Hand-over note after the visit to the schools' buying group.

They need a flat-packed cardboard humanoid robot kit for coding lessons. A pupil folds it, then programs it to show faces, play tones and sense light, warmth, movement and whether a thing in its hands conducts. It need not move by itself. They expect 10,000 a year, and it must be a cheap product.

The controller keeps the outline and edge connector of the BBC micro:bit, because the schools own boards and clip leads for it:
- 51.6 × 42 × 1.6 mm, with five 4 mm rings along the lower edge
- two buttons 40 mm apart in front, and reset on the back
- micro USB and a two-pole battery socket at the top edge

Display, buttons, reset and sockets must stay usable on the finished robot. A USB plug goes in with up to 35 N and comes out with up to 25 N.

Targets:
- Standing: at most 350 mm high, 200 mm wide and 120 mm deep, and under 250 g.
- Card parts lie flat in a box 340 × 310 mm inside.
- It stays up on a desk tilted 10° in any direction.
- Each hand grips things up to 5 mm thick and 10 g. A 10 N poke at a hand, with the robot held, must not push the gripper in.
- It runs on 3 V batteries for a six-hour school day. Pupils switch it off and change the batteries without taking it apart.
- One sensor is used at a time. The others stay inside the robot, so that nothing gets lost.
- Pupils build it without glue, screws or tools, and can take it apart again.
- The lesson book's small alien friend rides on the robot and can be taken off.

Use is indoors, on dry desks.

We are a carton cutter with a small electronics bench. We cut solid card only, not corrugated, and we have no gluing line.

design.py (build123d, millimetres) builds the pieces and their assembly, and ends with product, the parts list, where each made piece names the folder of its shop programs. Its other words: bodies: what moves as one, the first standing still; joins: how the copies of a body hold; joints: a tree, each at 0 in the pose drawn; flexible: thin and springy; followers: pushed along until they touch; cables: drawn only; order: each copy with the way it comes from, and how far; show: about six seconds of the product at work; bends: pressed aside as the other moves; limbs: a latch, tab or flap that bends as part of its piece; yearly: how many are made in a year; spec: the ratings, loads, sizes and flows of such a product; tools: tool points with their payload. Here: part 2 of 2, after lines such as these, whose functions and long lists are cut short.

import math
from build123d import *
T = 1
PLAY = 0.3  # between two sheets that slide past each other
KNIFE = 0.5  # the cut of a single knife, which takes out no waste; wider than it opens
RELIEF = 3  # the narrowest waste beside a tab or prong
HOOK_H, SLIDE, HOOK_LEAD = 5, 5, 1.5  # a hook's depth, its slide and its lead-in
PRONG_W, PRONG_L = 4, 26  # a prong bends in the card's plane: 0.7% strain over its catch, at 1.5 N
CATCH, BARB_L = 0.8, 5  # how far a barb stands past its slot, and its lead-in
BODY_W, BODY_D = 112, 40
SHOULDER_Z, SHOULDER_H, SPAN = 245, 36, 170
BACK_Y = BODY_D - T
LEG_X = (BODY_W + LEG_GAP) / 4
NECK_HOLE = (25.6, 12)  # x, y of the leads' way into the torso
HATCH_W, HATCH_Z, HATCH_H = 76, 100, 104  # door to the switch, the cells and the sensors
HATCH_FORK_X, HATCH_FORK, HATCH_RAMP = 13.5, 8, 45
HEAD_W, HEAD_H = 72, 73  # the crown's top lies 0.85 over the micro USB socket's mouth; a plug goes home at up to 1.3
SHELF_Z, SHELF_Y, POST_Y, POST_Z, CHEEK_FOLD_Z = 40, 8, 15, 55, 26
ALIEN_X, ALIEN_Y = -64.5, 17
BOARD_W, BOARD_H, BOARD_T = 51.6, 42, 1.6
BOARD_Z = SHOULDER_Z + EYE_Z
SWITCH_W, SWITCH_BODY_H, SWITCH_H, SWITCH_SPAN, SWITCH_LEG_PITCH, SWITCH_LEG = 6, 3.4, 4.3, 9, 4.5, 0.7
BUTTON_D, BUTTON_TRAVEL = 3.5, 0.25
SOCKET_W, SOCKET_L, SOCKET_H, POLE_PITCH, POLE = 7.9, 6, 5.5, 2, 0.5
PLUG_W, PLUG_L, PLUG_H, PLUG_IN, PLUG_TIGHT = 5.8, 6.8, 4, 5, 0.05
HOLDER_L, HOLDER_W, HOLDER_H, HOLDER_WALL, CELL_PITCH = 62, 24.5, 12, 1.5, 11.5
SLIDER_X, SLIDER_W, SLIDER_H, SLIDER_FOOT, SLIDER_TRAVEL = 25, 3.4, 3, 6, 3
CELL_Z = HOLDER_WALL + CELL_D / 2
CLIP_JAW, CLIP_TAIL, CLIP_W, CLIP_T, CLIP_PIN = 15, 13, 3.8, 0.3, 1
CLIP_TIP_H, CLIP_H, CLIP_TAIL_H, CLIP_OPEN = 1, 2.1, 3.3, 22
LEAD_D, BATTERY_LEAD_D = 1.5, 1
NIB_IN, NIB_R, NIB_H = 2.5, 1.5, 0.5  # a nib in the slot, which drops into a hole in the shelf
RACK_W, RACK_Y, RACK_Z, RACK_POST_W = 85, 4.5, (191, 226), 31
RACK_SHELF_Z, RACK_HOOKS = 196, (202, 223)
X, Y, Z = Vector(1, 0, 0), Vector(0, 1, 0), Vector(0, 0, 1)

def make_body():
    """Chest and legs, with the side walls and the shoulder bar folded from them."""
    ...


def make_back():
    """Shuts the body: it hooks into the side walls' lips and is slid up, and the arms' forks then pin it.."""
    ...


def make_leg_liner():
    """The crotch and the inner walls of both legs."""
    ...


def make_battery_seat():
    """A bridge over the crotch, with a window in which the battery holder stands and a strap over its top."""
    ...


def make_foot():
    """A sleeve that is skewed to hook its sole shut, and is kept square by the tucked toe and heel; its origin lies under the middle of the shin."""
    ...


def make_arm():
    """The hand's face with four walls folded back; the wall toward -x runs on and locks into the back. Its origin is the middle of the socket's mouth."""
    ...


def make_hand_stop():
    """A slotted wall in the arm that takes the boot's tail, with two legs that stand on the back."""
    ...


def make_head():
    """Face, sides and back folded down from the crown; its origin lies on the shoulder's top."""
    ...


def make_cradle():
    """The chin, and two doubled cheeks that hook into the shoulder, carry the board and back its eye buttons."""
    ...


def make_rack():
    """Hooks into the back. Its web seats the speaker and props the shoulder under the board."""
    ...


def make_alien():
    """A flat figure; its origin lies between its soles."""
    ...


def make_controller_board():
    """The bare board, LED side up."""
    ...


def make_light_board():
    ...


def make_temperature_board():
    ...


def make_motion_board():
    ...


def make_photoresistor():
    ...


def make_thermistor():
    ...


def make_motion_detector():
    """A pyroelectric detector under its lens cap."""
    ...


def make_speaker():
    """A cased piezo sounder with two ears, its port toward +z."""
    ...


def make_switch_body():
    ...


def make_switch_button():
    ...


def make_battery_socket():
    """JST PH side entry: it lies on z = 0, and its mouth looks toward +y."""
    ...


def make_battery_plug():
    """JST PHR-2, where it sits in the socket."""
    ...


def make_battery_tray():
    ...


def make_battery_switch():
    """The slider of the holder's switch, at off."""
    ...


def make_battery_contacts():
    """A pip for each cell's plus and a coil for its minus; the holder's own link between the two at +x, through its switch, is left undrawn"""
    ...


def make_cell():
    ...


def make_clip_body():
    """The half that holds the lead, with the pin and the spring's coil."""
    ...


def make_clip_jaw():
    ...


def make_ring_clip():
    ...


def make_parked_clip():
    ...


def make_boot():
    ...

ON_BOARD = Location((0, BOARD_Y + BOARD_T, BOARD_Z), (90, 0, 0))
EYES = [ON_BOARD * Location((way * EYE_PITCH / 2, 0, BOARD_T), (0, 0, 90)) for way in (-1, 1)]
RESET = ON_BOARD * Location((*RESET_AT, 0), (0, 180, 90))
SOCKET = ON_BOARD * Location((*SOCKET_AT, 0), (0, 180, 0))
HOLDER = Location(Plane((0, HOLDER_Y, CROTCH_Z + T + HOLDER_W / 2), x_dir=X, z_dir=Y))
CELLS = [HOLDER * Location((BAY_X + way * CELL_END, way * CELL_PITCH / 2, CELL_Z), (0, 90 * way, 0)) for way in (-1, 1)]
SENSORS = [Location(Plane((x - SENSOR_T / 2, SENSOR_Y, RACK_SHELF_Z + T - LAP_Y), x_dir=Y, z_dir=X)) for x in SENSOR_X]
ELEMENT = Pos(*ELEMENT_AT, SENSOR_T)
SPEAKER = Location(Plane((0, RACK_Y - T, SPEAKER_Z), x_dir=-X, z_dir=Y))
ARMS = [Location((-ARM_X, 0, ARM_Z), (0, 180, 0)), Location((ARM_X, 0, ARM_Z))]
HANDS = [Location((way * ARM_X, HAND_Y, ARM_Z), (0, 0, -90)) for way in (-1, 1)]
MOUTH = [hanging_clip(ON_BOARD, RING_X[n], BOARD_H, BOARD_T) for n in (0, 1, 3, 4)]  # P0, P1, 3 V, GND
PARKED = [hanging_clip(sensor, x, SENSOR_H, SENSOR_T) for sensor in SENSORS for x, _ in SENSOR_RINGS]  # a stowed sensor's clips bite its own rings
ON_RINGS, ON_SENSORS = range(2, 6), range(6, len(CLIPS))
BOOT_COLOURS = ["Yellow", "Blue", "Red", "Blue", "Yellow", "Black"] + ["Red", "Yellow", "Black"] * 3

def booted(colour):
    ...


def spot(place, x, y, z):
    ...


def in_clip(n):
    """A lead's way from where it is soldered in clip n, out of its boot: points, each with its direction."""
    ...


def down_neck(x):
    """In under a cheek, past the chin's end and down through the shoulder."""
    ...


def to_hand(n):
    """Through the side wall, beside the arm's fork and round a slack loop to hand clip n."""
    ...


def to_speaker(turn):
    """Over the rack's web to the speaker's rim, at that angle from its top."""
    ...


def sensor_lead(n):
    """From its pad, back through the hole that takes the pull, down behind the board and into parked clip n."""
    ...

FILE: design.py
def battery_lead(way):
    """From the plug, over in the crown's slot, through a slack hank that lets the head lift off, down the neck and behind the chest to the holder's end."""
    plug, bend = spot(SOCKET, way * POLE_PITCH / 2, SOCKET_L / 2 - PLUG_IN + PLUG_L, SOCKET_H / 2), 3.2 * BATTERY_LEAD_D
    end = spot(HOLDER, -HOLDER_L / 2, way * CELL_PITCH / 2, CELL_Z)
    apart, turn = -way * 0.7 * BATTERY_LEAD_D, 4.5 * BATTERY_LEAD_D
    x, y, low, high = apart - NECK_HOLE[0] + 2, NECK_HOLE[1] + 2, SHOULDER_Z + 10, SHOULDER_Z + SHELF_Z + 5
    drop, chest = end.X - bend + apart, 2.5 * T
    return [(plug, Z), (plug + (bend, -way * BATTERY_LEAD_D / 2, bend), X), (plug + (2 * bend, 1, 0), (Y - 2 * Z)), (Vector(plug.X + bend, y + 2 * turn, BOARD_Z + 10), Y - X / 2 - Z / 2),
            (Vector(x, y + 4 * turn, high), -Z), (Vector(x, y + 4 * turn, low), -Z), (Vector(x, y + 3 * turn, low - turn), -Y), (Vector(x, y + 2 * turn, low), Z),
            (Vector(x, y + 2 * turn, high), Z), (Vector(x, y + turn, high + turn), -Y), (Vector(x, y, high), -Z), (Vector(x, y, SHOULDER_Z - 4), -Z),
            (Vector((x + drop) / 2, y - turn, RACK_Z[1] + 4), -X - Y - Z / 2), (Vector(drop, chest, RACK_Z[1] - 4), -Z),
            (Vector(drop, chest, end.Z + bend), -Z), (Vector(drop, chest + bend, end.Z), Y), (Vector(drop, end.Y + drop - end.X, end.Z), Y), (end, X)]


def cable(colour, way, d=LEAD_D):
    """way: points with their direction, or bare points, which take the direction from one neighbour to the other."""
    points = [p[0] if len(p) == 2 else Vector(p) for p in way]
    ways = [p[1] if len(p) == 2 else (points[n + 1] - points[n]).normalized() + (points[n] - points[n - 1]).normalized() for n, p in enumerate(way)]
    return {"d": d, "finish": COLOUR[colour], "through": [["frame", list(p), list(w.normalized())] for p, w in zip(points, ways)]}


def clip_parts(n):
    colour = BOOT_COLOURS[n]
    boot = f"{colour} boot-{BOOT_COLOURS[:n + 1].count(colour)}"
    if n in ON_RINGS:
        return [f"Ring clip-{ON_RINGS.index(n) + 1}", boot]
    if n in ON_SENSORS:
        return [f"Parked clip-{ON_SENSORS.index(n) + 1}", boot]
    return [f"Clip body-{n + 1}", f"Clip jaw-{n + 1}", boot]


def catch(name, x, out):
    """The prong on that side of the hatch's fork at x; the hatch presses it inward as it passes the barb."""
    middle, root, reach = x + out * (HATCH_FORK + RELIEF) / 4, BODY_D + PLAY - PRONG_L, RELIEF
    box = [[middle - reach, root, RACK_SHELF_Z - PLAY], [middle + reach, BODY_D + 2 * BARB_L, RACK_SHELF_Z + T + PLAY]]
    return {"name": name, "of": "Module rack-1", "box": box, "at": [middle, root, RACK_SHELF_Z + T / 2], "axis": [0, 0, out], "range": [0, 2]}


if __name__ == "__main__":
    foot, arm, hand_stop, cell, boot = make_foot(), make_arm(), make_hand_stop(), make_cell(), make_boot()
    switch, button = make_switch_body(), make_switch_button()
    clip_body, clip_jaw, ring_clip, parked_clip = make_clip_body(), make_clip_jaw(), make_ring_clip(), make_parked_clip()
    assembly = Compound(children=[
        Location() * make_body(),  # Body-1
        Location() * make_back(),  # Back-1
        Location() * make_leg_liner(),  # Leg liner-1
        Location() * make_battery_seat(),  # Battery seat-1
        *[Location((way * LEG_X, 0, 0)) * foot for way in (-1, 1)],  # Foot
        *[place * arm for place in ARMS],  # Arm
        *[Location(place.position) * hand_stop for place in ARMS],  # Hand stop
        Location((0, 0, SHOULDER_Z)) * make_head(),  # Head-1
        Location((0, 0, SHOULDER_Z)) * make_cradle(),  # Board cradle-1
        Location() * make_rack(),  # Module rack-1
        Location((ALIEN_X, ALIEN_Y, SHOULDER_Z)) * make_alien(),  # Alien-1
        ON_BOARD * make_controller_board(),  # Controller board-1
        *[place * switch for place in (*EYES, RESET)],  # Switch body
        *[place * button for place in (*EYES, RESET)],  # Switch button
        SOCKET * make_battery_socket(),  # Battery socket-1
        SOCKET * make_battery_plug(),  # Battery plug-1
        HOLDER * make_battery_tray(),  # Battery holder-1
        HOLDER * make_battery_contacts(),  # Battery contacts-1
        HOLDER * make_battery_switch(),  # Battery switch-1
        *[place * cell for place in CELLS],  # Cell
        SENSORS[0] * make_motion_board(),  # Motion board-1
        SENSORS[1] * make_temperature_board(),  # Temperature board-1
        SENSORS[2] * make_light_board(),  # Light board-1
        SENSORS[0] * ELEMENT * make_motion_detector(),  # Motion detector-1
        SENSORS[1] * ELEMENT * make_thermistor(),  # Thermistor-1
        SENSORS[2] * ELEMENT * make_photoresistor(),  # Photoresistor-1
        SPEAKER * make_speaker(),  # Speaker-1
        *[place * clip_body for place in HANDS],  # Clip body
        *[place * clip_jaw for place in HANDS],  # Clip jaw
        *[place * ring_clip for place in MOUTH],  # Ring clip
        *[place * parked_clip for place in PARKED],  # Parked clip
        *[place * boot for place in booted("Red")],  # Red boot
        *[place * boot for place in booted("Blue")],  # Blue boot
        *[place * boot for place in booted("Yellow")],  # Yellow boot
        *[place * boot for place in booted("Black")],  # Black boot
    ])

CLIP = "miniature crocodile clip with boot, 28 long, 2 A"
SWITCH = "SMD tactile push switch PTS645, 6 mm square, 1.6 N"
BATTERY_HOLDER = "battery holder with on-off switch 2 x AAA, 62 x 24.5 x 12, 400 mm leads, 3 V"
BLUE, ORANGE, WHITE = "#3f4ba8 paint", "#f26a12 paint", "#f0ecea paint"
COLOUR = {"Red": "#d0142c plastic", "Blue": "#0b45a8 plastic", "Yellow": "#f0b400 plastic", "Black": "#17171a plastic"}
MODULES = (("Motion board-1", "Motion detector-1"), ("Temperature board-1", "Thermistor-1"), ("Light board-1", "Photoresistor-1"))
BUTTONS = (("eye A", EYES[0], Y), ("eye B", EYES[1], Y), ("reset", RESET, -Y))
JAWS = ("right hand", "left hand")
CATCHES = {f"{side} {edge} catch": (way * HATCH_FORK_X, way * out) for side, way in (("right", -1), ("left", 1)) for edge, out in (("inner", -1), ("outer", 1))}

product = {
    "name": "Cardboard coding robot",
    "yearly": 10000,
    "pieces": {
        "Body": {"folder": "body", "material": "card", "finish": BLUE},
        "Back": {"folder": "back", "material": "card", "finish": WHITE},
        "Leg liner": {"folder": "leg_liner", "material": "card", "finish": WHITE},
        "Battery seat": {"folder": "battery_seat", "material": "card", "finish": WHITE},
        "Foot": {"folder": "foot", "material": "card", "finish": ORANGE},
        "Arm": {"folder": "arm", "material": "card", "finish": BLUE},
        "Hand stop": {"folder": "hand_stop", "material": "card", "finish": WHITE},
        "Head": {"folder": "head", "material": "card", "finish": WHITE},
        "Board cradle": {"folder": "cradle", "material": "card", "finish": WHITE},
        "Module rack": {"folder": "rack", "material": "card", "finish": WHITE},
        "Alien": {"folder": "alien", "material": "card", "finish": "#f4500f paint"},
        "Controller board": {"folder": "controller_board", "material": "FR4", "finish": "black"},
        "Motion board": {"folder": "motion_board", "material": "FR4", "finish": "green"},
        "Temperature board": {"folder": "temperature_board", "material": "FR4", "finish": "green"},
        "Light board": {"folder": "light_board", "material": "FR4", "finish": "green"},
        "Switch body": {"bought": SWITCH, "material": "pa6", "finish": "zinc steel", "grams": 0.25},
        "Switch button": {"bought": SWITCH, "material": "pom", "finish": "black plastic", "grams": 0.03},
        "Battery socket": {"bought": "JST PH socket S2B-PH-SM4-TB, 2 poles, 2 A", "material": "pa6", "finish": "#f1ead2 plastic", "grams": 0.3},
        "Battery plug": {"bought": "JST PH plug PHR-2, 2 poles, 2 A", "material": "pa6", "finish": "white plastic", "grams": 0.1},
        "Battery holder": {"bought": BATTERY_HOLDER, "material": "PP", "finish": "black plastic", "grams": 5.6},
        "Battery switch": {"bought": BATTERY_HOLDER, "material": "pom", "finish": "grey plastic", "grams": 0.1},
        "Battery contacts": {"bought": BATTERY_HOLDER, "material": "spring steel, nickel plated", "finish": "nickel", "grams": 0.7, "flexible": True},
        "Cell": {"bought": "CELL AAA", "grams": 11.5},
        "Motion detector": {"bought": "PIR motion detector AM312 with lens cap, 2.7 to 3.3 V", "material": "HDPE", "finish": "white plastic", "grams": 1},
        "Thermistor": {"bought": "NTC thermistor 10k, B 3950", "material": "epoxy", "finish": "black plastic", "grams": 0.1},
        "Photoresistor": {"bought": "photoresistor GL5528, 10k at 10 lux", "material": "ceramic", "finish": "#d9a066 plastic", "grams": 0.2},
        "Speaker": {"bought": "piezo speaker 24 x 4.5 with leads, 3 V, 2 mA", "material": "ABS", "finish": "black plastic", "grams": 2.5},
        "Clip body": {"bought": CLIP, "material": "mild steel, nickel-plated", "finish": "nickel", "grams": 0.6},
        "Clip jaw": {"bought": CLIP, "material": "mild steel, nickel-plated", "finish": "nickel", "grams": 0.4},
        # The same clip, drawn as one piece with its jaw where it bites
        "Ring clip": {"bought": CLIP, "material": "mild steel, nickel-plated", "finish": "nickel", "grams": 1},
        "Parked clip": {"bought": CLIP, "material": "mild steel, nickel-plated", "finish": "nickel", "grams": 1},
        "Red boot": {"bought": CLIP, "material": "soft pvc", "finish": COLOUR["Red"], "grams": 0.4, "flexible": True},
        "Blue boot": {"bought": CLIP, "material": "soft pvc", "finish": COLOUR["Blue"], "grams": 0.4, "flexible": True},
        "Yellow boot": {"bought": CLIP, "material": "soft pvc", "finish": COLOUR["Yellow"], "grams": 0.4, "flexible": True},
        "Black boot": {"bought": CLIP, "material": "soft pvc", "finish": COLOUR["Black"], "grams": 0.4, "flexible": True},
    },
    "bodies": {"frame": ["Body-1"], "power": ["Battery switch-1"], **{name: [f"Switch button-{n + 1}"] for n, (name, _, _) in enumerate(BUTTONS)}, **{name: [f"Clip jaw-{n + 1}"] for n, name in enumerate(JAWS)}},
    "joins": [
        # Back, liner, seat, rack, cradle and sensors hang on hooks and are shut in; arms, head and legs snap in by prongs, the alien by its nib
        # The tuck flaps of toes and heels bear no load; their creases spring them against the walls, though they are drawn with play
        *[["Back-1", other, "snap"] for other in ("Arm-1", "Arm-2", "Foot-1", "Foot-2")],
        *[["Body-1", other, "snap"] for other in ("Head-1", "Alien-1", "Foot-1", "Foot-2")],
        ["Speaker-1", "Module rack-1", "press"],
        *[[part, "Controller board-1", "solder"] for part in ("Switch body-1", "Switch body-2", "Switch body-3", "Battery socket-1")],
        *[[element, board, "solder"] for board, element in MODULES],
        ["Battery plug-1", "Battery socket-1", "press"],
        *[[f"Cell-{n}", "Battery holder-1", "snap"] for n in (1, 2)],
        *[[clip_parts(n)[2], f"Arm-{n + 1}", "press"] for n in range(2)],
        *[[clip_parts(n)[0], "Controller board-1", "clamp"] for n in ON_RINGS],
        *[[clip_parts(n)[0], MODULES[k // 3][0], "clamp"] for k, n in enumerate(ON_SENSORS)],
    ],
    "joints": [
        {"name": "power", "type": "slide", "on": "frame", "moves": "power", "at": list(spot(HOLDER, SLIDER_X, 0, HOLDER_H)), "axis": [0, 0, 1], "range": [0, SLIDER_TRAVEL]},
        *[{"name": name, "type": "slide", "on": "frame", "moves": name, "at": list(spot(place, 0, 0, SWITCH_H)), "axis": list(way), "range": [0, BUTTON_TRAVEL]} for name, place, way in BUTTONS],
        *[{"name": name, "type": "hinge", "on": "frame", "moves": name, "at": list(place.position), "axis": [-1, 0, 0], "range": [0, CLIP_OPEN]} for name, place in zip(JAWS, HANDS)],
    ],
    # The hatch turns on a scored crease, as a carton's lid does; the score is not drawn
    "limbs": [
        {"name": "hatch", "of": "Back-1", "box": [[-(HATCH_W + KNIFE) / 2, BACK_Y - PLAY, HATCH_Z], [(HATCH_W + KNIFE) / 2, BODY_D + PLAY, HATCH_Z + HATCH_H + KNIFE / 2]], "at": [0, BODY_D, HATCH_Z], "axis": [-1, 0, 0], "range": [0, 90]},
        *[catch(name, *place) for name, place in CATCHES.items()],
    ],
    # The prongs of its two catches give way to it by their own spring.
    "followers": [{"joint": name, "between": [name, "hatch"], "toward": -1} for name in CATCHES],
    # A clip's own torsion spring shuts its jaw; the boot only gives way.
    "bends": [[clip_parts(n)[2], f"Clip jaw-{n + 1}"] for n in range(2)],
    # No axis is driven, so there is no motor, brake or stop button; the battery holder's switch, behind the hatch, turns the robot off.
    # 3 V rail: two AAA cells, 43 mA at most with the display lit, through the switch, the JST plug, a 0.2 A resettable fuse and a diode to the processor, the motion chips and the 3 V ring; 2.8 V on new cells, 2 V on spent ones.
    # 5 V: the USB socket, 100 mA at most, for the USB chip, whose regulator then feeds the same rail.
    # P0 (red) and GND (black): the piezo speaker, 2 mA. 3 V (yellow) and P1 (blue): the hands, which measure what they hold against the processor's pull-down; with yellow on GND they sense a touch against P1's 10 M pull-up.
    # Each sensor: 3 V (red), signal (yellow), GND (black), under 1 mA; the motion board steps its own supply up to 3 V, behind a diode against swapped clips. A stowed sensor is not connected.
    # In use a sensor is taken out and leant on the free shoulder, with its clips on the mouth's 3 V, P2 and GND rings; the hand's and the speaker's clips move to the sensor's own 3 V and GND rings, so that both stay live.
    "cables": [
        cable("Red", [*in_clip(2), (-14, -6, 229), (-7, -6, 216), (-12, -6, 204), (-24, -6, 208), (-34, -7, 220), (-39, -8, 233), (-34, -6, 245), *down_neck(-28.2), (-21, 5, 235), *to_speaker(35)]),
        cable("Black", [*in_clip(5), (17, -7, 223), (5, -9, 212), (-7, -9, 210), (-21, -9, 214), (-34, -10, 223), (-43, -9, 236), (-40, -5, 247), *down_neck(-30.2), (-23, 5, 232), *to_speaker(50)]),
        cable("Yellow", [*in_clip(4), (14, -5, 223), (24, -4, 214.5), (35, -5, 219), (39, -6, 231), (35, -6, 243), *down_neck(30.2), (23, 4, 236), (10, 2.7, 237), (-12, 2.7, 237), (-30, 2.7, 236), (-44, 10, 230), (-48, 22, 222), *to_hand(0)]),
        cable("Blue", [*in_clip(3), (-6, -3, 231), (4, -2, 228), (15, -2, 228.5), (24, -4, 235), (27.5, -4, 244), *down_neck(28.2), (32, 18, 233), (45, 23, 227), *to_hand(1)]),
        *[cable(BOOT_COLOURS[n], sensor_lead(k)) for k, n in enumerate(ON_SENSORS)],
        cable("Red", battery_lead(-1), BATTERY_LEAD_D),
        cable("Black", battery_lead(1), BATTERY_LEAD_D),
    ],
    # The pieces go in ready folded; the buyer folds them on the way, and threads the leads before each box is shut
    "order": [
        {"put": ["Body-1"]},
        {"put": ["Board cradle-1"], "path": [[0, SLIDE, 0], [0, 0, 15]]},
        {"group": "battery", "steps": [{"put": ["Battery holder-1", "Battery contacts-1", "Battery switch-1"]}, {"put": ["Cell-1", "Cell-2"], "from": [0, 1, 0], "travel": 15}]},
        {"group": "seat", "steps": [{"put": ["Battery seat-1"]}, {"put": ["@battery"], "from": [0, 0, -1], "travel": 65}]},
        *[{"group": board, "steps": [
            {"put": [board]},
            {"put": [element], "from": [1, 0, 0], "travel": 10},
            *[{"put": clip_parts(n), "from": [0.1, 0, -1], "travel": 15} for n in ON_SENSORS[3 * k:3 * k + 3]],
        ]} for k, (board, element) in enumerate(MODULES)],
        {"group": "rack", "steps": [
            {"put": ["Module rack-1"]},
            {"put": ["Speaker-1"], "from": [0, -1, 0], "travel": 10},
            *[{"put": ["@" + board], "path": [[0, 0, NIB_H], [0, 40, 0]]} for board, _ in MODULES],
        ]},
        {"group": "back", "steps": [
            {"put": ["Leg liner-1"]},
            {"put": ["@seat"], "from": [0, 0, 1], "travel": 40},
            {"put": ["Back-1"], "path": [[0, 0, SLIDE], [0, 15, 0]]},
            {"put": ["@rack"], "path": [[0, 0, SLIDE], [0, -15, 0]]},
        ]},
        {"put": ["@back"], "path": [[0, 0, -SLIDE], [0, 45, 0]]},
        *[step for n, name in enumerate(JAWS) for step in (
            {"group": name, "steps": [{"put": [f"Arm-{n + 1}"]}, {"put": clip_parts(n), "from": [0, 1, 0], "travel": 100}, {"put": [f"Hand stop-{n + 1}"], "from": [0, 1, 0], "travel": 70}]},
            {"put": ["@" + name], "from": [0, -1, 0], "travel": 50},
        )],
        {"put": ["Foot-1", "Foot-2"], "from": [0, 0, -1], "travel": 40},
        {"group": "controller", "steps": [
            {"put": ["Controller board-1"]},
            *[{"put": [f"Switch body-{n + 1}", f"Switch button-{n + 1}"], "from": list(-way), "travel": 10} for n, (_, _, way) in enumerate(BUTTONS)],
            {"put": ["Battery socket-1"], "from": [0, 1, 0], "travel": 10},
            {"put": ["Battery plug-1"], "from": [0, 0, 1], "travel": 10},
        ]},
        {"group": "head", "steps": [
            {"put": ["Head-1"]},
            {"put": ["@controller"], "path": [[0, 6, -0.6], [0, 0, -85]]},
            *[{"put": clip_parts(n), "from": [0, -0.2, -1], "travel": 45} for n in ON_RINGS],
        ]},
        {"put": ["@head"], "from": [0, 0, 1], "travel": 65},
        {"put": ["Alien-1"], "path": [[-SLIDE, 0, 0], [0, 0, 10]]},
    ],
    "show": [
        {"move": {"hatch": 80}, "seconds": 0.9},
        {"move": {"power": SLIDER_TRAVEL}, "seconds": 0.4},
        {"move": {"hatch": 0}, "light": True, "seconds": 0.9},
        {"move": {"eye A": BUTTON_TRAVEL}, "seconds": 0.4},
        {"move": {"eye A": 0, "right hand": CLIP_OPEN, "left hand": CLIP_OPEN}, "seconds": 1},
        {"move": {"right hand": 0, "left hand": 0}, "seconds": 0.8},
        {"move": {"eye B": BUTTON_TRAVEL}, "seconds": 0.4},
        {"move": {"eye B": 0, "reset": BUTTON_TRAVEL}, "seconds": 0.6},
        {"move": {"reset": 0}, "seconds": 0.4},
    ],
    "tools": [{"on": f"Clip body-{n + 1}", "at": list(spot(place, CLIP_JAW, 0, 0)), "payload_kg": 0.01} for n, place in enumerate(HANDS)],
    # A micro USB plug goes in with 35 N at most.
    "spec": {"grams": 216, "size": [None, None, SHOULDER_Z + HEAD_H], "volts": 3, "watts": 0.13,
             "loads": [{"on": "Controller board-1", "newtons": 35, "way": [0, 0, -1], "at": list(spot(ON_BOARD, 0, BOARD_H / 2, 0))}]},
}
